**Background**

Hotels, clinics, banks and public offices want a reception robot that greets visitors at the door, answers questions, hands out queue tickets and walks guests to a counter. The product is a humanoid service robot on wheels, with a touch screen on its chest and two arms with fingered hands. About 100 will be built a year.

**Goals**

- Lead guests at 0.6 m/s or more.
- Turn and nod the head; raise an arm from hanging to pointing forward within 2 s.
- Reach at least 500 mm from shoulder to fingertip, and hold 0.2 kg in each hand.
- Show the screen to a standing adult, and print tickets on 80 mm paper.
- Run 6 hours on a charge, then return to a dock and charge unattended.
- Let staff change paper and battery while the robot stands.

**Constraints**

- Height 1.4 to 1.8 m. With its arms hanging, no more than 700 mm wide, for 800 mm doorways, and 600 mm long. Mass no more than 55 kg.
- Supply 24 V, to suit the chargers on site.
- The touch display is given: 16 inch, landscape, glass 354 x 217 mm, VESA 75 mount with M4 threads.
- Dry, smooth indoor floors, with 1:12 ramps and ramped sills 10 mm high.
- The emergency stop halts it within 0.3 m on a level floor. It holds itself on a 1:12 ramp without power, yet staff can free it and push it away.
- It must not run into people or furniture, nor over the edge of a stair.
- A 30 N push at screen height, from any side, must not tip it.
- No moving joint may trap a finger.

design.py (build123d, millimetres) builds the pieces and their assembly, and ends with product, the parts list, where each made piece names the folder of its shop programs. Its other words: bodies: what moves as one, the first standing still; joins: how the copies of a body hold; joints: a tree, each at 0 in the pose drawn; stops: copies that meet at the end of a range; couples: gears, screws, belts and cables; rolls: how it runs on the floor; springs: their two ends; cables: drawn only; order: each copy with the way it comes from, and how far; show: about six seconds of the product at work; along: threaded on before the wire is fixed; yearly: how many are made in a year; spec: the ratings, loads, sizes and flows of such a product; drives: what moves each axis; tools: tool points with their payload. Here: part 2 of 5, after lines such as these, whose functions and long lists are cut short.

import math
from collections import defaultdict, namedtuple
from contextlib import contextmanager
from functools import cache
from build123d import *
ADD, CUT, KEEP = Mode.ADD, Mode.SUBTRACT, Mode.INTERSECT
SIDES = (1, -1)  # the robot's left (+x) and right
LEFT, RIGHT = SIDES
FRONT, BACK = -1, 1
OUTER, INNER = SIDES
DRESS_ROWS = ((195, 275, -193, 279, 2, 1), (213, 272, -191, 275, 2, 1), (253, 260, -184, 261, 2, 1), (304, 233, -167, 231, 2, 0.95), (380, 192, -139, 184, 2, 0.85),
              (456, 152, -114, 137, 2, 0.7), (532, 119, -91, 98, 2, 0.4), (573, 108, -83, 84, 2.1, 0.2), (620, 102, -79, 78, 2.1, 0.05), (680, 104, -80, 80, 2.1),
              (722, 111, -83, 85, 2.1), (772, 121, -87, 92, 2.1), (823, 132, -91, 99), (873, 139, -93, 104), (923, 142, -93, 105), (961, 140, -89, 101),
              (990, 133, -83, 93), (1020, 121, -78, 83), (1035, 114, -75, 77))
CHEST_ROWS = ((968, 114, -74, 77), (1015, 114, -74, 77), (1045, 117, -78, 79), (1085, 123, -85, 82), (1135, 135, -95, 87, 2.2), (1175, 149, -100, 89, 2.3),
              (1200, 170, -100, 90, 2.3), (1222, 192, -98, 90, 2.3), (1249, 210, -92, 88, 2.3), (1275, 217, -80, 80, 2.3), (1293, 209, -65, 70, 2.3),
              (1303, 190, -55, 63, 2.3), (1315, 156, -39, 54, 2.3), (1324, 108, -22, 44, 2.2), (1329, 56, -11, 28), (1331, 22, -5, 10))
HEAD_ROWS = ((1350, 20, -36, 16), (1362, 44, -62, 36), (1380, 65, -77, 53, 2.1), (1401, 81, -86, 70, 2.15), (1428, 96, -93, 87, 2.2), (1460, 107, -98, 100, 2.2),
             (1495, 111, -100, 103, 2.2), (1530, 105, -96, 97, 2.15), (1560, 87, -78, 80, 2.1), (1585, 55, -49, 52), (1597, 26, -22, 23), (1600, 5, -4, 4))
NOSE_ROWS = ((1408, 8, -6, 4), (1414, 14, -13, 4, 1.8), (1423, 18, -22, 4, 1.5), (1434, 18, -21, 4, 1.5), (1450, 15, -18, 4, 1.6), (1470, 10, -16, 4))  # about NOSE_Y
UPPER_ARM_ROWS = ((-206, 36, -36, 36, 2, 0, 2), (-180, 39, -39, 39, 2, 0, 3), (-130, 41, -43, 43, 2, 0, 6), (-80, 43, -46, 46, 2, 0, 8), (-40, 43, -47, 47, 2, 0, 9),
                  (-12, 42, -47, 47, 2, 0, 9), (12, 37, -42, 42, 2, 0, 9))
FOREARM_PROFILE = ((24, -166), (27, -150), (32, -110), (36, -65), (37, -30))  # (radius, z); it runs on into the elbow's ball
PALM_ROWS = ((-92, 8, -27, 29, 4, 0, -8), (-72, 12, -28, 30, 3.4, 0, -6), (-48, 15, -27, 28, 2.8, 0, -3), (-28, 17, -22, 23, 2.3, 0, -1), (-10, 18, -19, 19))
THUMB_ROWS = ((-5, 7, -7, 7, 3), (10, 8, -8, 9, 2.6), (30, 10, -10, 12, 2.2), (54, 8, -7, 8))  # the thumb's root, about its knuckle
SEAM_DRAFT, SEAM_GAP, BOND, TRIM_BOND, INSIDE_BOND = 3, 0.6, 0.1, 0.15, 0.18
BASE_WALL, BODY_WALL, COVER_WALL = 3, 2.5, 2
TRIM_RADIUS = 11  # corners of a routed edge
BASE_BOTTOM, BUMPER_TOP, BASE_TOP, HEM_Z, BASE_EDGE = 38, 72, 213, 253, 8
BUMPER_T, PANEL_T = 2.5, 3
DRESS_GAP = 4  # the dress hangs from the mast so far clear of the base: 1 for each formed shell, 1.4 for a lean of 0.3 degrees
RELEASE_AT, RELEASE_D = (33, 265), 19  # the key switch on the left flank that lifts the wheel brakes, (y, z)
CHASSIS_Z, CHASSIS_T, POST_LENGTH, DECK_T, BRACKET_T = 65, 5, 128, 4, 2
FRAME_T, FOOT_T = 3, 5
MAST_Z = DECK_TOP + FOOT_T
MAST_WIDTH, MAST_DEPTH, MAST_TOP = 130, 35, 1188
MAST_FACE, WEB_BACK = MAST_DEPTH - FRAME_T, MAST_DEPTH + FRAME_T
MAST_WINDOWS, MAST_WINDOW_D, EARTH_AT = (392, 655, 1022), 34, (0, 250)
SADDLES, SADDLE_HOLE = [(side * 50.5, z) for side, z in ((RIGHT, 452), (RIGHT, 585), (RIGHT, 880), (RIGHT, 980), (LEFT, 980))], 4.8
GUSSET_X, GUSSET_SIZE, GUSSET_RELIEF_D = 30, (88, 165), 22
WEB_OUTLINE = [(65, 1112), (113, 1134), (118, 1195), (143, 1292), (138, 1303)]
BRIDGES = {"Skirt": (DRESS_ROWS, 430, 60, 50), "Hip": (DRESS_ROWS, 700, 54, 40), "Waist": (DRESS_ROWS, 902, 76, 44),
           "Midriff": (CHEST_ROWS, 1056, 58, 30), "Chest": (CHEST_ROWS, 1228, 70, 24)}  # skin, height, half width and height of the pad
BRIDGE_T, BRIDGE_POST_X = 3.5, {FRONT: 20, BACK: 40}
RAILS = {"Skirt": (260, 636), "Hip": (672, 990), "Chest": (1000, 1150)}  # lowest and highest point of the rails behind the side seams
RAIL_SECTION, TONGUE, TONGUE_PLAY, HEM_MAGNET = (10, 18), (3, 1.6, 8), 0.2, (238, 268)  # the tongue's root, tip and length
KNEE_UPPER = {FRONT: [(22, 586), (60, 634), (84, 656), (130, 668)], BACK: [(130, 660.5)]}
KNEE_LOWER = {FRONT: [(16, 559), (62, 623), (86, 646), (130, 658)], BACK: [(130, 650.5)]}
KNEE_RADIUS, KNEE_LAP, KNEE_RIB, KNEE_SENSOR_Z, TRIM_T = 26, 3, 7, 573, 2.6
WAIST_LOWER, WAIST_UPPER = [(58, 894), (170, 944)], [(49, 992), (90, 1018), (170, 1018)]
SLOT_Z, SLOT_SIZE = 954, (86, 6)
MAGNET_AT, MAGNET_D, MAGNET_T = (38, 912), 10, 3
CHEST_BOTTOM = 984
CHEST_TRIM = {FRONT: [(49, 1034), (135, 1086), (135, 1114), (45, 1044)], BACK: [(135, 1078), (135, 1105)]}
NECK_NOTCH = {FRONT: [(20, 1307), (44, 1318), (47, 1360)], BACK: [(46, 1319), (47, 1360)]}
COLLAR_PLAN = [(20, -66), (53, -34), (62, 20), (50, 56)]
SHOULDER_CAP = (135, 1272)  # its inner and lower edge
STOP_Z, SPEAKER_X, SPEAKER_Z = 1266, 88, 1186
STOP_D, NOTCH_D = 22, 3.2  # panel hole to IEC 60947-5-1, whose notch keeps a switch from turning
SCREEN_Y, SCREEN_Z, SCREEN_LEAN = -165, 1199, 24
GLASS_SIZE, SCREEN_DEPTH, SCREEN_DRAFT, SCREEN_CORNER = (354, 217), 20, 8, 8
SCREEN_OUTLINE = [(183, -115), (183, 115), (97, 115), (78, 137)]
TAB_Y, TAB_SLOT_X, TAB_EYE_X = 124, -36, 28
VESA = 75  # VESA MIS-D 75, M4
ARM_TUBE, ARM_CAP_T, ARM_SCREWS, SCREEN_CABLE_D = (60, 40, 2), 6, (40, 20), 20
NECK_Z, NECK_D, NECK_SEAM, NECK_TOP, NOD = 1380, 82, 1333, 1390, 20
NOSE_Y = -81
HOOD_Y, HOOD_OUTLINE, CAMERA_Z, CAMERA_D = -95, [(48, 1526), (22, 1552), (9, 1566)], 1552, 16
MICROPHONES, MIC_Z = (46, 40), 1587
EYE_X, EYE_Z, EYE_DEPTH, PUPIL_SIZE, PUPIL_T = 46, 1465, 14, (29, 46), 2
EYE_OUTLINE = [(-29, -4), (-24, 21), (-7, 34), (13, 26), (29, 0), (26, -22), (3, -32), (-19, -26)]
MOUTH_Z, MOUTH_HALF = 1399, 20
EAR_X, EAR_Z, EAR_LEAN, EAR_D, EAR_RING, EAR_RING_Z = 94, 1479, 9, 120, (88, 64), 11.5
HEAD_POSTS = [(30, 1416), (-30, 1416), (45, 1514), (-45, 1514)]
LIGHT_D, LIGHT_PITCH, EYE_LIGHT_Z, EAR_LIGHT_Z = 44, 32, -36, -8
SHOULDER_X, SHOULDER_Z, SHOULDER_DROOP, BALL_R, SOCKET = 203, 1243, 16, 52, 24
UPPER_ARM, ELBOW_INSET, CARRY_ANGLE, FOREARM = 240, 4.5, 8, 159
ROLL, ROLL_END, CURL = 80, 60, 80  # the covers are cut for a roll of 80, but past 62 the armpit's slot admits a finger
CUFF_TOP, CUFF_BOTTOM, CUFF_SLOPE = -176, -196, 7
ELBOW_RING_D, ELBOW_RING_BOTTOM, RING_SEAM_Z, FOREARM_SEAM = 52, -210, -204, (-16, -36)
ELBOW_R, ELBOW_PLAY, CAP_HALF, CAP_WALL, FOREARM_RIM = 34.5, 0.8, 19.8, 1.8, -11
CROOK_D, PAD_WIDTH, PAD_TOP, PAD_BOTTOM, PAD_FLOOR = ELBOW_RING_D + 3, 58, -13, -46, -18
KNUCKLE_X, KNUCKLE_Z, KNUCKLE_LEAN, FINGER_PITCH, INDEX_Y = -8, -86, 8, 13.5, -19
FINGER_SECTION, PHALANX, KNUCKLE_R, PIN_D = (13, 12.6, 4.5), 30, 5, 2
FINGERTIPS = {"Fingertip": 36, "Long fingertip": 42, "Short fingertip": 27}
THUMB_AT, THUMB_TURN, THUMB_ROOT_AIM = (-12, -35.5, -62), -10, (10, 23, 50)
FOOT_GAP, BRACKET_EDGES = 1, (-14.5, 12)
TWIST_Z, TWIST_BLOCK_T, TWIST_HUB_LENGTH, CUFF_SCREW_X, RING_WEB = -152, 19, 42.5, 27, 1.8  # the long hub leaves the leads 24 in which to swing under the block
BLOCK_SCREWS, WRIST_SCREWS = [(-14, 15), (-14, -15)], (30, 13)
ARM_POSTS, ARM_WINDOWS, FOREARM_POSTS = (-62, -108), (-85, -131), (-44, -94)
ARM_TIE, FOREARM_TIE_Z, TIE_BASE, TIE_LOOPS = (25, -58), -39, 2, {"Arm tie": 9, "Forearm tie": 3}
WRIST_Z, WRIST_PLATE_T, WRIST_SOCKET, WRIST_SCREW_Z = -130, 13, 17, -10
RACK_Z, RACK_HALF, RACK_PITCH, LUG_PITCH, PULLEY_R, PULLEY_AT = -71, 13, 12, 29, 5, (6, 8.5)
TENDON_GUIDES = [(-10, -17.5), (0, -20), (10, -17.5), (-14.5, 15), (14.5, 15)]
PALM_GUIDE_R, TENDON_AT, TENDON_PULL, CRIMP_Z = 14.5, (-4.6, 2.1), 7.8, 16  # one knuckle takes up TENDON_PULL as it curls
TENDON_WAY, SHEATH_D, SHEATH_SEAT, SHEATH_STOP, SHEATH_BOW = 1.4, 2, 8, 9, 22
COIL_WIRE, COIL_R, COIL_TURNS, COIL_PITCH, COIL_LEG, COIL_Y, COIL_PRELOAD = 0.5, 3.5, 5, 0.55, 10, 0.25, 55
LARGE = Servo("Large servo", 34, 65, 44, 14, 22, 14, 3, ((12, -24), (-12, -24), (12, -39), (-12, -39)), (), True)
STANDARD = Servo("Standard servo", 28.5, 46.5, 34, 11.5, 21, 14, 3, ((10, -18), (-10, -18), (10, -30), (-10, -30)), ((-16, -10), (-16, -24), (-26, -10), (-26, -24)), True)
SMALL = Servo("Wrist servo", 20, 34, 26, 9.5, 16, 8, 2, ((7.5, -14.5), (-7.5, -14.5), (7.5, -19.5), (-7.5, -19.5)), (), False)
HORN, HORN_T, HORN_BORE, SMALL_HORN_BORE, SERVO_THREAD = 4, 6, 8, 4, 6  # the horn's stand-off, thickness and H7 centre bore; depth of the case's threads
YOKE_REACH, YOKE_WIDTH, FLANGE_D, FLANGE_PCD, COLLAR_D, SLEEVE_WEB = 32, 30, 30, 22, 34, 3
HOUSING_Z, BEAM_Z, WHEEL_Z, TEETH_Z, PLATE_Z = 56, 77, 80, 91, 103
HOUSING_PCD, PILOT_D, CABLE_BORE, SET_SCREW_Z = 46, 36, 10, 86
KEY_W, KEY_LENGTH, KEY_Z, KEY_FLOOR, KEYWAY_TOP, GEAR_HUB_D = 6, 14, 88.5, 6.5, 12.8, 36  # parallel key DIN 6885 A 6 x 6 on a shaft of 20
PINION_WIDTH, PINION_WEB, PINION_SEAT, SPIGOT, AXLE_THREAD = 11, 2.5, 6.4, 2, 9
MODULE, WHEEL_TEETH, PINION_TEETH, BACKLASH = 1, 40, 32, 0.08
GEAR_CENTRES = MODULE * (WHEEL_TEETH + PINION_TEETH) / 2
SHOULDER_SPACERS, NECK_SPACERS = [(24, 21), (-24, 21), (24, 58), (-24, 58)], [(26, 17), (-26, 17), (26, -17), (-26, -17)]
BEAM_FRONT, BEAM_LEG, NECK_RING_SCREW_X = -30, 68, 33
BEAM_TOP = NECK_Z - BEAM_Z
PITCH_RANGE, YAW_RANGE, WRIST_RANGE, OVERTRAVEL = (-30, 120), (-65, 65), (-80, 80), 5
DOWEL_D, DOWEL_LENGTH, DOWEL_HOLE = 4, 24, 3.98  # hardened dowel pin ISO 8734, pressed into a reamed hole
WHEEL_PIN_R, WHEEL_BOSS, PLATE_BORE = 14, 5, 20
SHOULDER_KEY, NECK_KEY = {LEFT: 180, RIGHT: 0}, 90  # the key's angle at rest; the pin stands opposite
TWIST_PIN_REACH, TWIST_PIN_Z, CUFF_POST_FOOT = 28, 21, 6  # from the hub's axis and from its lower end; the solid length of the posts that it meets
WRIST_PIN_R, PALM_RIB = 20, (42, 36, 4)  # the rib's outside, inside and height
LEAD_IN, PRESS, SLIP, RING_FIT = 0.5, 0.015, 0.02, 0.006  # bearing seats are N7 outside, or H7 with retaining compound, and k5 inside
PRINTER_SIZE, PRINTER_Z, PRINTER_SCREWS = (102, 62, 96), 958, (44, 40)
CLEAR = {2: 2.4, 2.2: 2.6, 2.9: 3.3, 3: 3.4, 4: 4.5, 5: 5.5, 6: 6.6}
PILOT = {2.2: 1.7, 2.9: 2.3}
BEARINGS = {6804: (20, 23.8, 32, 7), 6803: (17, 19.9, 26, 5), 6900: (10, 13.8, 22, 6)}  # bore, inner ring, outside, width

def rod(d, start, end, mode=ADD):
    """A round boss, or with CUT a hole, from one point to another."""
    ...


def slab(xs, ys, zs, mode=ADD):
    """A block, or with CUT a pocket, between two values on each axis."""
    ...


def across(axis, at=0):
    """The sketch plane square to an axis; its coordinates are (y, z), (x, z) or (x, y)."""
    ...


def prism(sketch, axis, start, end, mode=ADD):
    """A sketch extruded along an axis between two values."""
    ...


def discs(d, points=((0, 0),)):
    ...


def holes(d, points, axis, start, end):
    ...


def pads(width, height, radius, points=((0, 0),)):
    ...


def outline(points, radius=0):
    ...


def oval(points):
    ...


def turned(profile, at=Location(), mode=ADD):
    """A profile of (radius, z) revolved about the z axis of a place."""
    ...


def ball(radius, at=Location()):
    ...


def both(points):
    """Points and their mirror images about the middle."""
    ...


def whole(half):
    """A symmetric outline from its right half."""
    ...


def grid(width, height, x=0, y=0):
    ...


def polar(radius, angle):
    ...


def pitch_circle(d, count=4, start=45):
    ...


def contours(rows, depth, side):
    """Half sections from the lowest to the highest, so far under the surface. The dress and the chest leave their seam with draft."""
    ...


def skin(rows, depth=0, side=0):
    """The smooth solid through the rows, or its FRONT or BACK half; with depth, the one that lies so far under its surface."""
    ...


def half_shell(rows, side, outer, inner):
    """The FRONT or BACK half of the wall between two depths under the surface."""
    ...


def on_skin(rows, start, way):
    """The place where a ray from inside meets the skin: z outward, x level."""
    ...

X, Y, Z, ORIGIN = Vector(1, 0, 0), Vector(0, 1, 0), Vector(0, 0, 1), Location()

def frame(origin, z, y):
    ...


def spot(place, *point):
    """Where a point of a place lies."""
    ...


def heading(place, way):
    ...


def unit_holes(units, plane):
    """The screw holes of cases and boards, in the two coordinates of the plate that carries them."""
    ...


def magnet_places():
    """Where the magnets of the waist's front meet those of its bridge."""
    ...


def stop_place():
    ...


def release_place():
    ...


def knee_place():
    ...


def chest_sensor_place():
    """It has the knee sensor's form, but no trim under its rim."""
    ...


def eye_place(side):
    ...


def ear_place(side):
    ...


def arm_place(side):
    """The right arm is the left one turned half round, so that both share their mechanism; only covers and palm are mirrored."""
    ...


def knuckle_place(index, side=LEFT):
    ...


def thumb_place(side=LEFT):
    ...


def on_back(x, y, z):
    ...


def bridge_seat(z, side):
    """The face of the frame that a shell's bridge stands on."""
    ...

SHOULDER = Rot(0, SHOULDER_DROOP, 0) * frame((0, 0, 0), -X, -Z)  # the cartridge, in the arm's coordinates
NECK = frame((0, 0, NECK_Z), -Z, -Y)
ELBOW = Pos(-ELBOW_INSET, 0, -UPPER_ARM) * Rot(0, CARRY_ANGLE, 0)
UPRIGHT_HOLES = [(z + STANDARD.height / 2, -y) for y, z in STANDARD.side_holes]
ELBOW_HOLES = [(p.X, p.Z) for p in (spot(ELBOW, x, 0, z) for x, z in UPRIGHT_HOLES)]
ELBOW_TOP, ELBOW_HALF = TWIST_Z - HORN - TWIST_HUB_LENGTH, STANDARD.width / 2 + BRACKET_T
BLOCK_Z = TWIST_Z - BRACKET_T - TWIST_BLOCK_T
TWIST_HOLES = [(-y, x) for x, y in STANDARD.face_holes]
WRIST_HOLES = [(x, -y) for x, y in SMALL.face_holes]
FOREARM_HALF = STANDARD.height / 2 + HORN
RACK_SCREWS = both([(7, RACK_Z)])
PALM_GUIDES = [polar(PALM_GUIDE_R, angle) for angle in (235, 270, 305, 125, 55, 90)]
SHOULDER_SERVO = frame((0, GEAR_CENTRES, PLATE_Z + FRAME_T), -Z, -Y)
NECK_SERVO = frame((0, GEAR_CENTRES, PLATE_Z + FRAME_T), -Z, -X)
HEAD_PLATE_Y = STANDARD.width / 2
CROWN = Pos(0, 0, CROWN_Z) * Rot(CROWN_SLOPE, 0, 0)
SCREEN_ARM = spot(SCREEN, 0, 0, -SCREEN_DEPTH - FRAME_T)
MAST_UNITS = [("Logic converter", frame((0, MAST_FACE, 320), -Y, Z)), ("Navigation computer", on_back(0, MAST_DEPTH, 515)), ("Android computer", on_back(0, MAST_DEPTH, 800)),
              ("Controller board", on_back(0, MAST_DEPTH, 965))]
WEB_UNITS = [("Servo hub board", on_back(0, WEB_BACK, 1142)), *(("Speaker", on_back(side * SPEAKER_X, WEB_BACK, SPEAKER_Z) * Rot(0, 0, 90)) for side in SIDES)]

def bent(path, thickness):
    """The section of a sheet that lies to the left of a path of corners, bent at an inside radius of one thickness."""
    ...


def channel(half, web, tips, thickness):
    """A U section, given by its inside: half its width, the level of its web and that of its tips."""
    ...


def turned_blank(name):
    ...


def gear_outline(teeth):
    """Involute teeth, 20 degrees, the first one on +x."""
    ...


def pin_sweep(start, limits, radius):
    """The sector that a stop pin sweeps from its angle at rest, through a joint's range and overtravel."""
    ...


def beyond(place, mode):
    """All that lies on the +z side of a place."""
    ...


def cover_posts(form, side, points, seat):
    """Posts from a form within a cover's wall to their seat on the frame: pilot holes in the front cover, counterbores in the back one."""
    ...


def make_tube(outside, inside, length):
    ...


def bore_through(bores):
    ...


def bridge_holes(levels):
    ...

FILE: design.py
def make_mast():
    with BuildPart() as part:
        prism(channel(MAST_WIDTH / 2 - FRAME_T, MAST_FACE, 0, FRAME_T), "z", MAST_Z, MAST_TOP)
        holes(MAST_WINDOW_D, [(0, z) for z in MAST_WINDOWS], "y", MAST_FACE, MAST_DEPTH)
        holes(SADDLE_HOLE, SADDLES, "y", MAST_FACE, MAST_DEPTH)
        prism(pads(ARM_TUBE[0] + 8, ARM_TUBE[1] + 8, 4, [(0, SCREEN_ARM.Z)]), "y", MAST_FACE, MAST_DEPTH, CUT)
        holes(3, unit_holes(MAST_UNITS, "y"), "y", MAST_FACE, MAST_DEPTH)
        holes(5, [*unit_holes(WEB_UNITS[:1], "y"), EARTH_AT], "y", MAST_FACE, MAST_DEPTH)
        holes(CLEAR[4], grid(*PRINTER_SCREWS, 0, PRINTER_Z), "y", MAST_FACE, MAST_DEPTH)
        bridge_holes([z for _, z, *_ in BRIDGES.values() if z < MAST_TOP])
    return part.part


def make_gusset():
    length, height = GUSSET_SIZE
    reliefs = [(0, z - MAST_Z) for x, z in unit_holes(MAST_UNITS[:1], "y") if x > 0]
    with BuildPart() as part:
        prism(outline([(8, 0), (length, 0), (length, 8), (8, height), (0, height), (0, 8)]), "x", -FRAME_T / 2, FRAME_T / 2)
        holes(GUSSET_RELIEF_D, reliefs, "x", -FRAME_T, FRAME_T)  # the weld breaks off beside the logic converter's threads
    return part.part


def make_shoulder_web():
    with BuildPart() as part:
        prism(outline(whole(WEB_OUTLINE), 4), "y", MAST_DEPTH, WEB_BACK)
        holes(3, unit_holes(WEB_UNITS, "y"), "y", MAST_DEPTH, WEB_BACK)
        holes(CLEAR[5], grid(*ARM_SCREWS, 0, SCREEN_ARM.Z), "y", MAST_DEPTH, WEB_BACK)
        holes(SCREEN_CABLE_D, [(0, SCREEN_ARM.Z)], "y", MAST_DEPTH, WEB_BACK)
        prism(pads(44, 36, 10, both([(46, 1266)])), "y", MAST_DEPTH, WEB_BACK, CUT)  # cable ways to arms and neck
        bridge_holes([BRIDGES["Chest"][1]])
    return part.part


def make_shoulder_beam():
    shoulders = [arm_place(side) * SHOULDER for side in SIDES]
    tip = spot(shoulders[0], 0, BEAM_LEG, BEAM_Z)
    corner = tip.X + (BEAM_TOP - tip.Z) * math.tan(math.radians(SHOULDER_DROOP))
    with BuildPart() as part:
        prism(bent(whole([(tip.X, tip.Z), (corner, BEAM_TOP)]), FRAME_T), "y", BEAM_FRONT, MAST_DEPTH)
        prism(pads(28, 40, 10, [(0, 10 - GEAR_CENTRES)]), "z", BEAM_TOP - FRAME_T, BEAM_TOP)
        for place, spacers in (*((place, SHOULDER_SPACERS) for place in shoulders), (NECK, NECK_SPACERS)):
            for d, points in ((PILOT_D, [(0, 0)]), (3, pitch_circle(HOUSING_PCD)), (CLEAR[4], spacers), (CLEAR[6], [(0, GEAR_CENTRES)])):
                extrude(place * Pos(0, 0, BEAM_Z - 1) * discs(d, points), FRAME_T + 2, mode=CUT)
        holes(3, both([(NECK_RING_SCREW_X, 0)]), "z", BEAM_TOP - FRAME_T, BEAM_TOP)
    return part.part.clean()


# ================================================================ body shells
def band(lower, upper, radius, upper_radius=None):
    """The front view of a shell between a lower and an upper edge, each given from the middle outward."""
    with BuildSketch() as sketch:
        add(outline(whole([*lower, *reversed(upper)])))
        for edge, size in ((lower, radius), (upper, upper_radius or radius)):
            for corner in both(edge[:-1]):
                fillet(sketch.vertices().sort_by_distance((*corner, 0))[0], size)
    return sketch.sketch


def raised(edge, by):
    return [(x, z + by) for x, z in edge]


def shell_outline(name, side):
    """What the router leaves of a formed half, as seen from the front."""
    if name == "Skirt":
        return band([(420, HEM_Z + PANEL_T + BOND if side == FRONT else BASE_TOP + DRESS_GAP)], raised(KNEE_LOWER[side], KNEE_LAP), KNEE_RADIUS)
    if name == "Hip":
        return band(raised(KNEE_UPPER[side], -KNEE_LAP), raised(WAIST_LOWER, -SEAM_GAP), KNEE_RADIUS, TRIM_RADIUS)
    if name == "Waist":
        return band(WAIST_LOWER, WAIST_UPPER, TRIM_RADIUS)
    low, high = (spot(arm_place(LEFT) * SHOULDER, 0, y, SOCKET) for y in (90, -130))
    return band([(low.X, CHEST_BOTTOM)], [*NECK_NOTCH[side], (high.X, high.Z), (low.X, low.Z)], TRIM_RADIUS)


def shell_window(name, side):
    if (name, side) == ("Waist", FRONT):
        return pads(*SLOT_SIZE, 2.5, [(0, SLOT_Z)])
    if (name, side) == ("Chest", FRONT):
        return pads(ARM_TUBE[0] + 4, ARM_TUBE[1] + 4, 5, [(0, SCREEN_ARM.Z)])


def shell_bores(name, side):
    """Screw ways, speaker grilles and the holes for stop button and release switch in the back shells."""
    rows, levels = BRIDGES[name][0], [name, "Midriff"] if name == "Chest" else [name]
    points = [(9, x, z) for level in levels for x, z in both([(BRIDGE_POST_X[BACK], BRIDGES[level][1])])]
    if side == FRONT:
        return []
    if name == "Chest":
        points += [(3, way * SPEAKER_X + x, SPEAKER_Z + z) for way in SIDES for x, z in [(0, 0), *pitch_circle(16, 6, 0), *pitch_circle(32, 12, 0)]]
    bores = [(d, on_back(x, on_skin(rows, (abs(x), 0, z), (0, 1, 0)).position.Y + 5, z)) for d, x, z in points]
    for d, place in {"Chest": [(STOP_D, stop_place())], "Skirt": [(RELEASE_D, release_place())]}.get(name, []):
        bores += [(NOTCH_D, place * Pos(0, d / 2 + 0.4, 2)), (d + 0.3, place * Pos(0, 0, 2))]
    return bores


def make_shell(name, side):
    with BuildPart() as part:
        add(half_shell(BRIDGES[name][0], side, 0, BODY_WALL))
        prism(shell_outline(name, side), "y", side * SEAM_GAP / 4, side * 400, KEEP)
        if window := shell_window(name, side):
            prism(window, "y", -400, 400, CUT)
        if (name, side) == ("Chest", FRONT):
            extrude(chest_sensor_place() * knee_barrel(BOND / 2), 11, both=True, mode=CUT, clean=False)
        if bores := shell_bores(name, side):
            bore_through(bores)
    return part.part


def make_bridge(name, side):
    """A pad that is bonded into a shell, on two webbed posts that are screwed to the frame."""
    rows, z, half, height = BRIDGES[name]
    seat, x = bridge_seat(z, side), BRIDGE_POST_X[side]
    points = both([(x, z)])
    with BuildPart() as posts:
        prism(discs(12 if side == FRONT else 13, points), "y", seat, side * 200)
        slab((-x, x), (seat + side * 14, side * 200), (z - 1, z + 1))
        add(skin(rows, BODY_WALL + 1.2), mode=KEEP)
    with BuildPart() as part:
        add(half_shell(rows, side, BODY_WALL + INSIDE_BOND, BODY_WALL + BRIDGE_T))
        prism(pads(2 * half, height, 8, [(0, z)]), "y", -400, 400, KEEP)
        add(posts.part)
        if side == FRONT:
            holes(5, points, "y", seat, seat - 9)
        else:
            holes(CLEAR[3], points, "y", seat, 200)
            holes(9, points, "y", seat + 4, 200)
        if (name, side) == ("Waist", FRONT):  # each cup holds one magnet and locates the other
            for place in magnet_places():
                rod(MAGNET_D + 6, spot(place, 0, 0, -MAGNET_T - COVER_WALL), spot(place, 0, 0, COVER_WALL))
                rod(MAGNET_D + 2 * BOND, spot(place, 0, 0, -MAGNET_T), place.position, CUT)
                rod(MAGNET_D + 1.6, place.position, spot(place, 0, 0, 2 * MAGNET_T), CUT)
    return part.part


def seam_strip(name, width, y):
    """A strip of that width along the middle of a rail."""
    rows, (low, high), middle = BRIDGES[name][0], RAILS[name], BODY_WALL + RAIL_SECTION[0] / 2 + 0.5
    low += 16 if name == "Skirt" else 3
    within = [low < (edge @ 0).Z < high - 3 for edge in contours(rows, middle, FRONT)]
    flanks = [[((edge @ 0).X, (edge @ 0).Z) for edge, keep in zip(contours(rows, middle + way * width / 2, FRONT), within) if keep] for way in SIDES]
    with BuildSketch() as sketch:
        with BuildLine():
            for points, end in zip(flanks, (0, -1)):
                Spline(*points)
                Line(flanks[0][end], flanks[1][end])
        make_face()
    return across("y", y) * sketch.face()


@cache
def make_seam_rail(name, side):
    """Bonded behind a side seam: the front rail's tapered tongue enters the back rail's groove, and keeps the edges flush."""
    (thickness, width), (root, tip, length) = RAIL_SECTION, TONGUE
    play = TONGUE_PLAY * (side == BACK)
    with BuildPart() as part:
        add(half_shell(BRIDGES[name][0], side, BODY_WALL + INSIDE_BOND, BODY_WALL + INSIDE_BOND + thickness))
        slab((0, 400), (side * SEAM_GAP / 4, side * width), RAILS[name], KEEP)
        loft([seam_strip(name, root + 2 * play, -1), seam_strip(name, tip + play, length + 5 * play)], mode=ADD if side == FRONT else CUT, clean=False)
        if name == "Skirt":  # a pair of magnets keeps the hem shut
            prism(discs(MAGNET_D + 4, [HEM_MAGNET]), "y", side * SEAM_GAP / 4, side * (MAGNET_T + 3))
            holes(MAGNET_D + 2 * BOND, [HEM_MAGNET], "y", 0, side * MAGNET_T)
    return part.part


def knee_barrel(more=0):
    """The knee sensor's barrel, whose flat keeps its optics looking down."""
    with BuildSketch() as sketch:
        Circle(6 + more)
        with Locations((0, 10 + more)):
            Rectangle(12, 10, mode=CUT)
    return sketch.sketch


def make_knee_trim(side):
    """A T section: its rib stands between skirt and hip shell, and its face laps and joins them."""
    lap = KNEE_LAP + SEAM_GAP / 2
    with BuildPart() as rib:
        add(half_shell(DRESS_ROWS, side, -TRIM_T / 2, KNEE_RIB))
        prism(band(raised(KNEE_LOWER[side], lap), raised(KNEE_UPPER[side], -lap), KNEE_RADIUS), "y", side, side * 400, KEEP)
    with BuildPart() as part:
        add(half_shell(DRESS_ROWS, side, -TRIM_T, -TRIM_BOND))
        prism(band(KNEE_LOWER[side], KNEE_UPPER[side], KNEE_RADIUS), "y", -400, 400, KEEP)
        add(rib.part)
        if side == FRONT:
            extrude(knee_place() * knee_barrel(BOND / 2), 11, both=True, mode=CUT, clean=False)
    return part.part


def make_chest_trim(side):
    with BuildPart() as part:
        add(half_shell(CHEST_ROWS, side, -TRIM_T, -TRIM_BOND))
        prism(outline(whole(CHEST_TRIM[side])), "y", -400, 400, KEEP)
    return part.part


def make_collar(side):
    with BuildPart() as part:
        add(half_shell(CHEST_ROWS, side, -TRIM_T, -TRIM_BOND))
        prism(outline(whole(COLLAR_PLAN), 22), "z", SHOULDER_Z, NECK_Z, KEEP)
        holes(NECK_D + 1, [(0, 0)], "z", SHOULDER_Z, NECK_Z)
    return part.part


@cache
def make_shoulder_cap(side):
    """The raised pad on the shoulder, beside the arm's socket."""
    (inner, low), rim = SHOULDER_CAP, spot(arm_place(LEFT) * SHOULDER, 0, 0, SOCKET + SEAM_GAP)
    outer = [(rim.X + (z - rim.Z) * math.tan(math.radians(SHOULDER_DROOP)), z) for z in (low, NECK_Z)]
    with BuildPart() as part:
        add(half_shell(CHEST_ROWS, side, -TRIM_T, -TRIM_BOND))
        prism(outline([(inner, low), *outer, (inner, NECK_Z)], 6), "y", side * SEAM_GAP / 4, side * 400, KEEP)
    return part.part


def make_hem_floor():
    hem = section(skin(DRESS_ROWS, 0, FRONT), Plane.XY.offset(HEM_Z + PANEL_T))
    with BuildPart() as part:
        extrude(hem, PANEL_T, dir=-Z)
        slab((-400, 400), (-1, 10), (BASE_TOP, HEM_Z + 10), CUT)
    return part.part


# ================================================================ screen
def screen_form(depth, rim=0):
    """The screen's back so far under its surface, and carried on past its rim."""
    lean = math.radians(SCREEN_DRAFT)
    with BuildPart() as part:
        with BuildSketch(Plane.XY.offset(rim - PANEL_T)):
            add(outline(whole(SCREEN_OUTLINE), SCREEN_CORNER))
            if depth:
                offset(amount=rim * math.tan(lean) - depth / math.cos(lean))
        extrude(amount=-(SCREEN_DEPTH - PANEL_T - depth + rim), taper=SCREEN_DRAFT)
        fillet(part.faces().sort_by(Axis.Z)[0].edges(), 5 - depth)
    return part.part


def screen_bores():
    return [(d, frame((x, y, -SCREEN_DEPTH - 1), -Z, Y)) for d, points in ((CLEAR[4], grid(VESA, VESA)), (22, [(0, 0)])) for x, y in points]


def make_screen_back():
    with BuildPart() as part:
        add(screen_form(0))
        add(screen_form(BODY_WALL, 1), mode=CUT)
        beyond(Pos(0, 0, -PANEL_T - BOND), CUT)
        bore_through(screen_bores())
    return part.part


def tab_windows(less=0):
    with BuildSketch() as sketch:
        add(pads(42 - less, 11 - less, 5, [(TAB_SLOT_X, TAB_Y)]))
        add(pads(11 - less, 12 - less, 1.5, [(TAB_EYE_X, TAB_Y)]))
    return sketch.sketch


def make_screen_bezel():
    with BuildPart() as part:
        prism(outline(whole(SCREEN_OUTLINE), SCREEN_CORNER), "z", -PANEL_T, 0)
        prism(pads(GLASS_SIZE[0] + SEAM_GAP, GLASS_SIZE[1] + SEAM_GAP, 2), "z", -PANEL_T, 0, CUT)
        prism(tab_windows(), "z", -PANEL_T, 0, CUT)
    return part.part


def make_screen_plate():
    with BuildPart() as part:
        prism(pads(VESA + 21, VESA + 21, 10), "z", 0, FRAME_T)
        holes(CLEAR[4], grid(VESA, VESA), "z", 0, FRAME_T)
        holes(22, [(0, 0)], "z", 0, FRAME_T)
    return part.part


def make_screen_arm():
    width, height, wall = ARM_TUBE
    with BuildPart() as part:
        prism(pads(width, height, 2 * wall), "y", -20, MAST_DEPTH - ARM_CAP_T - SCREEN_ARM.Y)
        prism(pads(width - 2 * wall, height - 2 * wall, wall), "y", -20, 300, CUT)
        beyond(Rot(90 - SCREEN_LEAN, 0, 0), CUT)
    return part.part


def make_screen_arm_cap():
    with BuildPart() as part:
        prism(pads(*ARM_TUBE[:2], 2 * ARM_TUBE[2]), "y", -ARM_CAP_T, 0)
        holes(5, grid(*ARM_SCREWS), "y", -ARM_CAP_T, 0)
        holes(SCREEN_CABLE_D, [(0, 0)], "y", -ARM_CAP_T, 0)
    return part.part


# ================================================================ cartridge
def make_bearing_housing():
    with BuildPart() as part:
        turned_blank("Bearing housing")
        holes(CLEAR[3], pitch_circle(HOUSING_PCD), "z", 0, WHEEL_Z - HOUSING_Z)
    return part.part


def key_outline(z):
    with BuildSketch() as sketch:
        with Locations((0, z)):
            SlotOverall(KEY_LENGTH, KEY_W, rotation=90)
    return sketch.sketch


def make_joint_shaft():
    with BuildPart() as part:
        turned_blank("Joint shaft")
        holes(3, pitch_circle(FLANGE_PCD), "z", 0, 7)
        holes(2.5, pitch_circle(FLANGE_PCD), "z", 0, 8)
        prism(key_outline(KEY_Z - YOKE_REACH - BRACKET_T), "x", KEY_FLOOR, FLANGE_D, CUT)
    return part.part


def make_gear_wheel():
    """Its boss carries the stop pin, opposite the key, up to the servo plate."""
    top = PLATE_Z - WHEEL_Z
    with BuildPart() as part:
        turned_blank("Gear wheel")
        slab((0, KEYWAY_TOP), (-KEY_W / 2, KEY_W / 2), (-1, top), CUT)
        holes(5, [(0, SET_SCREW_Z - WHEEL_Z)], "x", 0, GEAR_HUB_D)  # the set screw is tightened on the key
        holes(DOWEL_HOLE, [(-WHEEL_PIN_R, 0)], "z", 0, top)
        prism(gear_outline(WHEEL_TEETH), "z", -1, top, KEEP)
    return part.part


def make_pinion():
    """Its spigot centres it on the servo's horn. Its own bearing lies under the teeth, so that the horn gives torque only."""
    with BuildPart() as part:
        turned_blank("Pinion")
        holes(CLEAR[3], pitch_circle(LARGE.horn_pcd), "z", 0, PINION_WIDTH)
        prism(gear_outline(PINION_TEETH), "z", -1, PINION_WIDTH + SPIGOT + 1, KEEP)
    return part.part


def make_pinion_axle():
    with BuildPart() as part:
        turned_blank("Pinion axle")
        holes(6, [(0, 0)], "z", 0, AXLE_THREAD)
    return part.part


def make_servo_plate(servo):
    """The ends of the notch beside the leads' bore stop the gear wheel's pin."""
    place, spacers, corners = {LARGE: (SHOULDER_SERVO, SHOULDER_SPACERS, whole([(31, -18), (31, 64), (18, 82)])),
                               STANDARD: (NECK_SERVO, NECK_SPACERS, [(32, -24), (37, 18), (37, 53), (-16, 53), (-32, 24), (-32, -24)])}[servo]
    key, limits = (SHOULDER_KEY[LEFT], PITCH_RANGE) if servo == LARGE else (NECK_KEY, YAW_RANGE)
    with BuildSketch() as notch:
        add(pin_sweep(key + 180, limits, WHEEL_PIN_R))
        Circle(WHEEL_PIN_R + DOWEL_D / 2 + 1, mode=KEEP)
        Circle(PLATE_BORE / 2)
        fillet(notch.edges().filter_by(GeomType.LINE).vertices(), 1)
    with BuildPart() as part:
        prism(outline(corners, 5), "z", 0, FRAME_T)
        prism(notch.sketch, "z", 0, FRAME_T, CUT)
        holes(servo.horn_d + 3, [(0, GEAR_CENTRES)], "z", 0, FRAME_T)
        holes(CLEAR[3], [tuple(spot(place, x, y))[:2] for x, y in servo.face_holes], "z", 0, FRAME_T)
        holes(CLEAR[4], spacers, "z", 0, FRAME_T)
    return part.part


def make_yoke(servo):
    half = servo.height / 2 + HORN
    with BuildPart() as part:
        prism(channel(half, YOKE_REACH, -YOKE_WIDTH, BRACKET_T), "y", -YOKE_WIDTH / 2, YOKE_WIDTH / 2)
        prism(pads(YOKE_WIDTH, 100, 13, [(0, 50 - 14)]), "x", -50, 50, KEEP)
        holes(CLEAR[3], pitch_circle(servo.horn_pcd), "x", -50, 50)
        holes(CLEAR[3], pitch_circle(FLANGE_PCD), "z", 0, 50)
        holes(CABLE_BORE + 2, [(0, 0)], "z", 0, 50)
    return part.part


# ================================================================ neck and head
def make_neck_ring():
    screws = both([(NECK_RING_SCREW_X, 0)])
    with BuildPart() as part:
        prism(discs(NECK_D), "z", 0, NECK_SEAM - SEAM_GAP - BEAM_TOP)
        holes(NECK_D - 2 * COVER_WALL, [(0, 0)], "z", 0, 50)
        prism(pads(11, 12, 2, both([(NECK_RING_SCREW_X + 1.5, 0)])), "z", 0, 3)
        holes(CLEAR[3], screws, "z", 0, 3)
        holes(13, [(0, -GEAR_CENTRES)], "z", 0, 4)  # room for the screw of the pinion's axle
    return part.part


def make_neck_sleeve():
    floor = NECK_Z - YOKE_REACH - BRACKET_T
    with BuildPart() as part:
        for radius, mode in ((NECK_D / 2, ADD), (NECK_D / 2 - COVER_WALL, CUT)):
            with BuildSketch(Plane.XZ):
                with BuildLine():
                    crest = (math.sqrt(radius ** 2 - (NECK_TOP - NECK_Z) ** 2), NECK_TOP)
                    Polyline(crest, (0, NECK_TOP), (0, NECK_SEAM), (radius, NECK_SEAM), (radius, NECK_Z))
                    RadiusArc((radius, NECK_Z), crest, -radius)
                make_face()
            revolve(axis=Axis.Z, mode=mode)
        prism(discs(NECK_D - COVER_WALL), "z", floor - SLEEVE_WEB, floor)  # the yoke clamps this web on the shaft's collar
        prism(pads(20, 2.4, 0.5, [(0, way * (YOKE_WIDTH / 2 + 1.4)) for way in SIDES]), "z", floor, floor + BRACKET_T)  # and lies between these ribs
        holes(FLANGE_D + 2 * BOND, [(0, 0)], "z", NECK_SEAM, floor)
        holes(21, [(0, NECK_Z)], "x", -50, 50)  # a driver reaches the horn's screws through here
    return part.part

def eye_outline(side, less=0):
    with BuildSketch() as sketch:
        add(oval([(side * x * (1 - less / 30), y * (1 - less / 30)) for x, y in EYE_OUTLINE[::side]]))
    return sketch.sketch


def mouth_outline(less=0):
    half, z = MOUTH_HALF - less, MOUTH_Z
    with BuildSketch() as sketch:
        with BuildLine():
            ThreePointArc((-half, z + 4 - less), (0, z + 2 - less), (half, z + 4 - less))
            ThreePointArc((-half, z + 2 + less), (0, z - 4 + less), (half, z + 2 + less))
            for side in SIDES:
                Line((side * half, z + 4 - less), (side * half, z + 2 + less))
        make_face()
    return sketch.sketch


def make_head_shell(side):
    with BuildPart() as part:
        add(half_shell(HEAD_ROWS, side, 0, COVER_WALL))
        beyond(CROWN * Pos(0, 0, -SEAM_GAP * (side == BACK)), CUT)
        turned([(0, 5), (NECK_D / 2 + 2, 5), (NECK_D / 2 + 2, -60), (0, -60)], Pos(0, 0, NECK_Z) * Rot(side * (NOD + 1), 0, -90 * side), CUT)
        for way in SIDES:
            extrude(ear_place(way) * Pos(0, 0, -14) * Rot(0, 0, -90 * side) * discs(EAR_D + (2 * BOND if side == FRONT else SEAM_GAP)), 50, mode=CUT)
        if side == FRONT:
            with BuildPart() as nose:
                add(Pos(0, NOSE_Y, 0) * skin(NOSE_ROWS))
                add(skin(HEAD_ROWS, COVER_WALL / 2, FRONT), mode=CUT)
            for way in SIDES:
                extrude(eye_place(way) * eye_outline(way), 16, both=True, mode=CUT)
            prism(mouth_outline(), "y", -120, -60, CUT)
        cover_posts(skin(HEAD_ROWS, COVER_WALL / 2), side, HEAD_POSTS, HEAD_PLATE_Y + FRAME_T * (side == BACK))
    return part.part


def make_crown():
    with BuildPart() as part:
        prism(band([(HOOD_OUTLINE[0][0], 1500)], HOOD_OUTLINE[::-1], 16), "y", HOOD_Y, -50)
        prism(discs(186, [(0, -3)]), "z", NECK_Z, HEAD_ROWS[-1][0], KEEP)  # the hood stays behind the brow
        add(skin(HEAD_ROWS))
        add(skin(HEAD_ROWS, COVER_WALL), mode=CUT)
        beyond(CROWN, KEEP)
        holes(CAMERA_D + 2 * BOND, [(0, CAMERA_Z)], "y", -120, -50)
        rod(12, (0, 0, MIC_Z), (0, 0, HEAD_ROWS[-1][0] - 1))
        holes(PILOT[2.9], [(0, 0)], "z", MIC_Z, MIC_Z + 8)
        holes(2.5, grid(*MICROPHONES), "z", MIC_Z, MIC_Z + 20)
    return part.part


def light_posts(start, end):
    points = both([(LIGHT_PITCH / 2, 0)])
    prism(discs(5.5, points), "z", start, end)
    holes(PILOT[2.2], points, "z", start, start + 6)


def pupil_outline(more=0):
    with BuildSketch() as sketch:
        Ellipse(PUPIL_SIZE[0] / 2 + more, PUPIL_SIZE[1] / 2 + more)
    return sketch.sketch


def make_eye(side):
    """A frosted dish, lit from behind, with the pupil at its bottom."""
    with BuildPart() as part:
        prism(eye_outline(side, BOND), "z", -EYE_DEPTH - 3, 2)
        add(eye_place(side).inverse() * skin(HEAD_ROWS, 0.4, FRONT), mode=KEEP)
        loft([Pos(0, 0, -EYE_DEPTH) * eye_outline(side, 6), Pos(0, 0, 1) * eye_outline(side, 0.3)], mode=CUT)
        light_posts(EYE_LIGHT_Z, -EYE_DEPTH - 2)
    return part.part


def make_pupil():
    with BuildPart() as part:
        prism(pupil_outline(), "z", 0, PUPIL_T)
    return part.part


def make_mouth():
    with BuildPart() as part:
        add(half_shell(HEAD_ROWS, FRONT, 0.4, 3))
        prism(mouth_outline(BOND), "y", -120, -60, KEEP)
    return part.part


def make_ear():
    rim, (outer, inner) = EAR_D / 2, (d / 2 for d in EAR_RING)
    floor, crest = EAR_RING_Z, EAR_RING_Z + PANEL_T
    with BuildPart() as part:
        with BuildSketch(Plane.XZ):
            with BuildLine():
                Polyline((0, crest), (inner - 3, crest - 1.5), (inner - 3, floor - 2), (outer + 3, floor - 2), (rim - 2, 2), (rim - 2, -8), (rim, -8), (rim, 3))
                RadiusArc((rim, 3), (outer + 0.2, crest - 0.5), -24)
                Polyline((outer + 0.2, crest - 0.5), (outer + 0.2, floor), (inner - 0.2, floor), (inner - 0.2, crest))
                TangentArc((0, crest + 3), (inner - 0.2, crest), tangent=(1, 0))
                Line((0, crest + 3), (0, crest))
            make_face()
        revolve(axis=Axis.Z)
        holes(7, pitch_circle(outer + inner, 12), "z", 0, crest)
        light_posts(EAR_LIGHT_Z, crest)
    return part.part


def make_ear_ring():
    return make_tube(*EAR_RING, PANEL_T)


def make_head_plate():
    with BuildPart() as part:
        prism(outline(whole([(13, NECK_Z + 10), (37, 1410), (53, 1522)]), 5), "y", 0, FRAME_T)
        prism(outline(whole([(20, 1432), (32, 1502)]), 8), "y", 0, FRAME_T, CUT)
        holes(CLEAR[3], HEAD_POSTS + [(x, NECK_Z + z) for x, z in UPRIGHT_HOLES], "y", 0, FRAME_T)
    return part.part


# ================================================================ upper arm
def fan(start, end, radius=90):
    """A sector about the origin between two angles."""
    return outline([(0, 0), *(polar(radius, start + (end - start) * k / 3) for k in range(4))])


def make_shroud():
    """Closes the slot in which the shoulder ball rolls past the shaft."""
    radius, seat = BALL_R - COVER_WALL - 0.8, YOKE_REACH + BRACKET_T
    with BuildPart() as part:
        prism(fan(66, 90 + ROLL + 20), "x", -17, 17)
        add(ball(radius - 1.6, Rot(0, 90, 0)), mode=CUT)
        prism(discs(COLLAR_D + 6), "z", seat, BALL_R)
        add(ball(radius, Rot(0, 90, 0)), mode=KEEP)
        holes(FLANGE_D + 2 * BOND, [(0, 0)], "z", seat, BALL_R)
        holes(COLLAR_D + 2 * BOND, [(0, 0)], "z", seat + SLEEVE_WEB, BALL_R)
    return part.part


def make_arm_frame(face):
    """One of two angles, whose feet are clamped between the twist servo and its block."""
    half, posts = LARGE.height / 2, [(0, z) for z in ARM_POSTS]
    with BuildPart() as part:
        prism(channel(half, TWIST_Z, -17, BRACKET_T), "x", -18, 18)
        prism(pads(30, STANDARD.width + 1, 4, [(20, 0)]), "z", TWIST_Z - BRACKET_T, TWIST_Z)
        prism(pads(18, 14, 2, [ARM_TIE]), "y", face * half, face * (half + BRACKET_T))
        slab((-50, 50), (face * FOOT_GAP / 2, face * 50), (-UPPER_ARM, 0), KEEP)
        holes(SADDLE_HOLE, [ARM_TIE], "y", -50, 50)
        holes(CLEAR[3], LARGE.face_holes, "y", -50, 50)
        holes(8.4, posts, "y", -50, 50)
        prism(pads(16, 24, 7, [(0, z) for z in ARM_WINDOWS]), "y", -50, 50, CUT)
        holes(STANDARD.horn_d + 3, [(0, 0)], "z", TWIST_Z - BRACKET_T, TWIST_Z)
        holes(CLEAR[3], TWIST_HOLES + BLOCK_SCREWS, "z", TWIST_Z - BRACKET_T, TWIST_Z)
    return part.part.clean()


def twist_block_outline():
    return outline([(x, way * y) for way in SIDES for x, y in [(34, 14), (12, 19.5), (-17, 19.5), (-32, 6)][::way]], 4.5)


def make_twist_block():
    with BuildPart() as part:
        prism(twist_block_outline(), "z", 0, TWIST_BLOCK_T)
        holes(29, [(0, 0)], "z", 0, TWIST_BLOCK_T)
        holes(BEARINGS[6804][2] + SLIP, [(0, 0)], "z", 0, 2 * BEARINGS[6804][3])
        chamfer(part.faces().sort_by(Axis.Z)[0].inner_wires().edges(), LEAD_IN)
        holes(CLEAR[3], TWIST_HOLES, "z", 0, TWIST_BLOCK_T)
        holes(3, both([(CUFF_SCREW_X, 0)]) + BLOCK_SCREWS, "z", 0, TWIST_BLOCK_T)
    return part.part


def make_twist_hub():
    """Its stop pin points forward, away from the leads, and swings between the cuff's two posts."""
    with BuildPart() as part:
        turned_blank("Twist hub")
        holes(3.2, pitch_circle(STANDARD.horn_pcd), "z", 0, TWIST_HUB_LENGTH)
        holes(DOWEL_HOLE, [(0, TWIST_PIN_Z)], "y", -TWIST_PIN_REACH, 0)
    return part.part


@cache
def make_arm_cover(face):
    posts, seat = [(0, z) for z in ARM_POSTS], LARGE.height / 2 + BRACKET_T
    with BuildPart() as part:
        for depth, mode in ((0, ADD), (COVER_WALL, CUT)):
            with BuildPart(mode=mode):
                add(skin(UPPER_ARM_ROWS, depth))
                add(ball(BALL_R - depth, Rot(0, 0, -90 * face)))
        slab((-100, 100), (face * SEAM_GAP / 4, face * 100), (-300, 100), KEEP)
        beyond(Pos(0, 0, CUFF_TOP + SEAM_GAP / 2) * Rot(CUFF_SLOPE, 0, 0), KEEP)
        prism(fan(180 - SHOULDER_DROOP - ROLL - 16, 180 - SHOULDER_DROOP + 17), "y", -13, 13, CUT)  # the shaft's slot runs on over the top of the ball
        cover_posts(skin(UPPER_ARM_ROWS, COVER_WALL / 2), face, posts, seat)
        if face == FRONT:  # its posts pass through both legs of the frame, and bear on the first by a shoulder
            prism(discs(12, posts), "y", -seat - 4, -seat)
    return part.part


@cache
def make_cuff():
    screws = both([(CUFF_SCREW_X, 0)])
    with BuildPart() as part:
        turned([(0, CUFF_BOTTOM), (33, CUFF_BOTTOM), (38, CUFF_BOTTOM + 4), (40.5, CUFF_TOP + 8), (38, CUFF_TOP + 8), (36, CUFF_BOTTOM + 5), (32, CUFF_BOTTOM + 2), (0, CUFF_BOTTOM + 2)], Pos(3, 0, 0))
        beyond(Pos(0, 0, CUFF_TOP) * Rot(CUFF_SLOPE, 0, 0), CUT)
        prism(discs(9, screws), "z", CUFF_BOTTOM + 1.5, BLOCK_Z)
        holes(46, [(0, 0)], "z", CUFF_BOTTOM, BLOCK_Z)
        holes(CLEAR[3], screws, "z", CUFF_BOTTOM, BLOCK_Z)
        holes(6.2, screws, "z", CUFF_BOTTOM, BLOCK_Z - CUFF_POST_FOOT)
    return part.part


# ================================================================ elbow and forearm
def make_elbow_bracket():
    with BuildPart() as part:
        prism(channel(STANDARD.width / 2, ELBOW_TOP - BRACKET_T, 9 - UPPER_ARM, BRACKET_T), "x", *BRACKET_EDGES)
        holes(CLEAR[3], ELBOW_HOLES, "y", -30, 30)
        holes(CLEAR[3], pitch_circle(STANDARD.horn_pcd), "z", ELBOW_TOP - BRACKET_T, ELBOW_TOP)
    return part.part


def make_elbow_ring():
    """The elbow bracket clamps its web on the twist hub's shoulder, and lies between its ribs."""
    with BuildPart() as part:
        prism(discs(ELBOW_RING_D), "z", ELBOW_RING_BOTTOM, ELBOW_TOP + RING_WEB)
        holes(ELBOW_RING_D - 5, [(0, 0)], "z", ELBOW_RING_BOTTOM, ELBOW_TOP)
        prism(pads(2, 14, 0.5, [(x + math.copysign(1.2, x), 0) for x in BRACKET_EDGES]), "z", ELBOW_TOP - BRACKET_T, ELBOW_TOP)
        holes(20 + 2 * BOND, [(0, 0)], "z", ELBOW_TOP, CUFF_BOTTOM)
        turned([(ELBOW_RING_D / 2 - 0.6, 0), (ELBOW_RING_D / 2 + 0.4, -1), (ELBOW_RING_D / 2 + 0.4, 1)], Pos(0, 0, RING_SEAM_Z), CUT)
        prism(pads(14, 7, 3.4, [(0, 19), (0, -19)]), "z", ELBOW_TOP, CUFF_BOTTOM, CUT)  # ways for two leads and their plugs
    return part.part


def elbow_ball(more=0):
    return ball(ELBOW_R + more, Rot(0, -90, 0))


@cache
def make_elbow_cap():
    """Closed all round the elbow's axis, so that no gap opens as the forearm swings. It is held from behind by the two lower screws of the elbow servo."""
    screws, neck = UPRIGHT_HOLES[:2], (ELBOW_R / 2, ELBOW_R + 6)
    with BuildPart() as posts:
        prism(discs(9, screws), "y", ELBOW_HALF, 50)
        add(elbow_ball(-CAP_WALL / 2), mode=KEEP)
    with BuildPart() as part:
        add(elbow_ball())
        prism(discs(ELBOW_RING_D), "z", *neck)
        add(elbow_ball(-CAP_WALL), mode=CUT)
        holes(ELBOW_RING_D - 2 * CAP_WALL, [(0, 0)], "z", *neck)
        with BuildPart(mode=CUT):  # the forearm's cheeks turn under the neck
            add(elbow_ball(ELBOW_PLAY))
            slab((-CAP_HALF, CAP_HALF), (-50, 50), (-50, 50), CUT)
        slab((-50, -CAP_HALF - 3), (-50, 50), (-50, 50), CUT)
        beyond(ELBOW.inverse() * Pos(0, 0, ELBOW_RING_BOTTOM - SEAM_GAP), CUT)
        add(posts.part)
        holes(CLEAR[3], screws, "y", ELBOW_HALF, 50)
        holes(6.2, screws, "y", ELBOW_HALF + COVER_WALL, 50)
    return part.part


def make_forearm_frame(way):
    """One of two angles, whose feet are clamped between the wrist servo and its plate."""
    with BuildPart() as part:
        prism(channel(FOREARM_HALF, WRIST_Z, 20, BRACKET_T), "y", -12, 12)
        prism(pads(24, 200, 11, [(0, 11.5 - 100)]), "x", -50, 50, KEEP)
        prism(pads(23, 20, 3, [(0, 13)]), "z", WRIST_Z - BRACKET_T, WRIST_Z)
        slab((way * FOOT_GAP / 2, way * 50), (-50, 50), (-FOREARM, 50), KEEP)
        holes(CLEAR[3], pitch_circle(STANDARD.horn_pcd), "x", -50, 50)
        holes(CLEAR[2.2], RACK_SCREWS, "x", -50, 50)
        if way == INNER:
            holes(SADDLE_HOLE, [(0, FOREARM_TIE_Z)], "x", -50, 0)
        holes(SMALL.horn_d + 2, [(0, 0)], "z", WRIST_Z - BRACKET_T, WRIST_Z)
        holes(CLEAR[2], WRIST_HOLES, "z", WRIST_Z - BRACKET_T, WRIST_Z)
        holes(CLEAR[3], grid(*WRIST_SCREWS), "z", WRIST_Z - BRACKET_T, WRIST_Z)
    return part.part.clean()


def make_servo_rack():
    columns = [k * RACK_PITCH for k in (-1, 0, 1)]
    with BuildPart() as part:
        prism(pads(2 * FOREARM_HALF, 35, 2, [(0, RACK_Z)]), "y", -RACK_HALF, RACK_HALF)
        prism(pads(12, FOREARM_POSTS[0] - FOREARM_POSTS[1] + 10, 4, [(0, sum(FOREARM_POSTS) / 2)]), "y", -2, 2)
        prism(pads(8.4, 24, 0.2, [(x, RACK_Z) for x in columns]), "y", -RACK_HALF, RACK_HALF, CUT)
        holes(PILOT[2.2], [(x, RACK_Z + way * LUG_PITCH / 2) for x in columns for way in SIDES], "y", -RACK_HALF, RACK_HALF)
        holes(CLEAR[2.9], [(0, z) for z in FOREARM_POSTS], "y", -2, 2)
        for way in SIDES:
            holes(PILOT[2.2], RACK_SCREWS, "x", way * RACK_PITCH, way * FOREARM_HALF)
    return part.part


def make_wrist_plate():
    with BuildPart() as part:
        turned_blank("Wrist plate")
        holes(CLEAR[2], WRIST_HOLES, "z", 0, WRIST_PLATE_T)
        holes(3, grid(*WRIST_SCREWS), "z", 0, WRIST_PLATE_T)
        holes(TENDON_WAY, TENDON_GUIDES, "z", 0, WRIST_PLATE_T)
        holes(SHEATH_D, TENDON_GUIDES, "z", 0, SHEATH_SEAT)
        holes(DOWEL_HOLE, [(-WRIST_PIN_R, 0)], "z", 0, WRIST_PLATE_T)
    return part.part


def make_wrist_hub():
    with BuildPart() as part:
        turned_blank("Wrist hub")
        holes(2.2, pitch_circle(SMALL.horn_pcd), "z", 0, 50)
        holes(3, [(0, WRIST_SOCKET + WRIST_SCREW_Z)], "x", -20, 0)
    return part.part


@cache
def forearm_form(depth, face):
    """The FRONT or BACK half of the forearm with the elbow's ball, so far under its surface."""
    radius, blend = ELBOW_R - depth, 8
    points = [*((r - depth, z) for r, z in FOREARM_PROFILE), polar(radius, blend)]
    with BuildPart(mode=Mode.PRIVATE) as part:
        with BuildSketch(Plane.XZ):
            with BuildLine():
                Spline(*points, tangents=[Vector(points[1]) - Vector(points[0]), polar(1, 90 + blend)])
                RadiusArc(points[-1], (0, radius), -radius)
                Polyline((0, radius), (0, points[0][1]), points[0])
            make_face()
        revolve(axis=Axis((0, 0, 0), Z * face), revolution_arc=180)
    return part.part


def crook_outline(more=0, top=PAD_TOP):
    with BuildSketch() as sketch:
        add(pads(PAD_WIDTH + 2 * more, 2 * (more - PAD_BOTTOM), PAD_WIDTH / 2 - 1 + more))
        with Locations((0, top + more + 50)):
            Rectangle(100, 100, mode=CUT)
    return sketch.sketch


def pad_outline():
    with BuildSketch() as sketch:
        add(crook_outline(-BOND))
        Circle(CROOK_D / 2, mode=CUT)
        fillet(sketch.vertices().group_by(Axis.Y)[-1], 1.5)
    return sketch.sketch


@cache
def make_forearm_cover(face):
    cheek = CAP_HALF + SEAM_GAP
    with BuildPart() as part:
        add(forearm_form(0, face))
        add(forearm_form(COVER_WALL, face), mode=CUT)
        beyond(Pos(0, 0, 1 - FOREARM), KEEP)
        with BuildPart(mode=CUT):  # the slanting groove round the elbow
            add(Pos(0, 0, FOREARM_SEAM[0]) * Rot(0, FOREARM_SEAM[1], 0) * Solid.make_box(160, 160, 1, Plane((-80, -80, 0))))
            add(forearm_form(0.4, face), mode=CUT)
        cover_posts(forearm_form(COVER_WALL / 2, face), face, [(0, z) for z in FOREARM_POSTS], 2 * face)
        if face == FRONT:
            with BuildPart():  # floor and walls of the pad's pocket
                prism(crook_outline(COVER_WALL, 0), "y", -60, PAD_FLOOR + COVER_WALL)
                add(forearm_form(COVER_WALL / 2, face), mode=KEEP)
            prism(crook_outline(), "y", -60, PAD_FLOOR, CUT)
            with BuildPart(mode=CUT):  # the crook, in which the ring of the bent elbow lies free
                prism(discs(CROOK_D), "y", -60, 0)
                add(elbow_ball(0.2), mode=CUT)
            with BuildPart(mode=CUT):  # the cap's socket
                add(elbow_ball(ELBOW_PLAY))
                slab((-cheek, cheek), (-60, 60), (-60, 60), KEEP)
        slab((-cheek, cheek), (-60, 60), (FOREARM_RIM, 60), CUT)
    return part.part


def make_crook_pad():
    """The soft lip of the crook. The bent elbow stops 1.5 short of it, and a finger between them sinks into 18 of foam."""
    with BuildPart() as part:
        prism(pad_outline(), "y", -60, PAD_FLOOR - BOND)
        add(forearm_form(0, FRONT), mode=KEEP)
        add(elbow_ball(ELBOW_PLAY), mode=CUT)
    return part.part


# ================================================================ hand: a phalanx hangs along -z from its pin and curls toward -x
FORK_GAP, CHEEK = 7.2, 2.5


def local_prism(place, sketch, start, end, mode=ADD):
    extrude(place * across("y", start).location * sketch, end - start, dir=heading(place, Y), mode=mode, clean=False)


def bevel(way):
    """What a knuckle's two halves give up so that it can curl: way is 1 for the fork, -1 for the tongue."""
    x, z = polar(30, 180 - CURL / 2 - 2)
    return outline([(0, 0), (x, way * z), (x, -way * 20), (30, -way * 20), (30, 0)])


def forks(places, straight_tendon=True):
    """Cheeks, slot, pin hole, and the holes for a return spring's leg and a tendon."""
    with BuildPart() as cheeks:
        prism(discs(2 * KNUCKLE_R), "y", -FORK_GAP / 2 - CHEEK, FORK_GAP / 2 + CHEEK)
    with BuildPart() as hollows:
        prism(discs(2 * KNUCKLE_R + 0.8), "y", -FORK_GAP / 2, FORK_GAP / 2)
        prism(discs(PIN_D), "y", -FINGER_PITCH / 2 - 1.5, FINGER_PITCH / 2 + 1.5)
        prism(discs(1, [(COIL_R, COIL_Y)]), "z", 0, COIL_LEG + 1)
        if straight_tendon:
            prism(discs(TENDON_WAY, [TENDON_AT]), "z", 0, 15)
    add([place * cheeks.part for place in places], clean=False)
    add([place * hollows.part for place in places], mode=CUT, clean=False)


def tongue(tendon_length):
    prism(bevel(-1), "y", -10, 10, CUT)
    for way in SIDES:
        holes(2 * KNUCKLE_R + 0.8, [(0, 0)], "y", way * (FORK_GAP / 2 - 0.25), way * 10)
    holes(2 * COIL_R + 1.6, [(0, 0)], "y", COIL_Y - 0.5, 10)
    prism(discs(2 * KNUCKLE_R), "y", 0.25 - FORK_GAP / 2, COIL_Y - 0.5)
    holes(PIN_D + 0.25, [(0, 0)], "y", -10, 10)
    holes(1, [(COIL_R, COIL_Y + COIL_TURNS * COIL_PITCH)], "z", 0, -COIL_LEG - 1)
    holes(TENDON_WAY, [TENDON_AT], "z", 0, -tendon_length)


def make_phalanx():
    with BuildPart() as part:
        prism(pads(*FINGER_SECTION), "z", -PHALANX, 0)
        local_prism(Pos(0, 0, -PHALANX), bevel(1), -10, 10, CUT)
        forks([Pos(0, 0, -PHALANX)])
        tongue(PHALANX - 10)
    return part.part.clean()


def make_fingertip(name):
    length, (depth, width, corner) = FINGERTIPS[name], FINGER_SECTION
    with BuildPart() as part:
        loft([Pos(0, 0, -COIL_LEG) * pads(depth, width, corner), Pos(-1, 0, -length) * pads(depth - 3, width - 2, corner)])
        fillet(part.edges().group_by(Axis.Z)[0], corner - 0.7)
        prism(pads(*FINGER_SECTION), "z", -COIL_LEG, 0)
        tongue(CRIMP_Z)
        holes(3, [(TENDON_AT[1], -CRIMP_Z)], "x", -10, -3)  # the tendon's crimp lies here
    return part.part.clean()


def make_finger_spring():
    end = COIL_Y + COIL_TURNS * COIL_PITCH
    with BuildPart() as part:
        with BuildLine() as path:
            Line((COIL_R, COIL_Y, COIL_LEG), (COIL_R, COIL_Y, 0))
            add(frame((0, COIL_Y, 0), Y, -Z) * Edge.make_helix(COIL_PITCH, COIL_TURNS * COIL_PITCH, COIL_R))
            Line((COIL_R, end, 0), (COIL_R, end, -COIL_LEG))
        sweep(Pos(COIL_R, COIL_Y, COIL_LEG) * discs(COIL_WIRE), path.wire())
    return part.part


@cache
def palm_form():
    thumb = thumb_place()
    with BuildPart() as part:
        add(skin(PALM_ROWS))
        local_prism(knuckle_place(0), bevel(1), -20, 70, CUT)
        with BuildPart():  # the thumb's root
            add(Plane(THUMB_AT, x_dir=Y.cross(Vector(THUMB_ROOT_AIM)), z_dir=THUMB_ROOT_AIM) * skin(THUMB_ROWS))
            local_prism(thumb, bevel(1), -20, 20, CUT)
        with BuildSketch(Plane.XZ):  # the wrist's ball
            with BuildLine():
                Polyline((15, -25), (0, -25), (0, 0), (21, 0))
                ThreePointArc((21, 0), (21.5, -12), (15, -25))
            make_face()
        revolve(axis=Axis.Z)
        with BuildPart(mode=CUT):  # the room in which the tendons fan out
            add(skin(PALM_ROWS, COVER_WALL))
            slab((-40, 40), (-40, 40), (KNUCKLE_Z + 13, -WRIST_SOCKET - 4), KEEP)
        holes(20 + 2 * BOND, [(0, 0)], "z", -WRIST_SOCKET, 0)
        holes(3, PALM_GUIDES, "z", -WRIST_SOCKET - 6, 0)
        holes(10, [(0, 0)], "z", -WRIST_SOCKET - 6, 0)
        holes(CLEAR[3], [(0, WRIST_SCREW_Z)], "x", -30, 0)
        holes(6.2, [(0, WRIST_SCREW_Z)], "x", -30, -18)
    return part.part
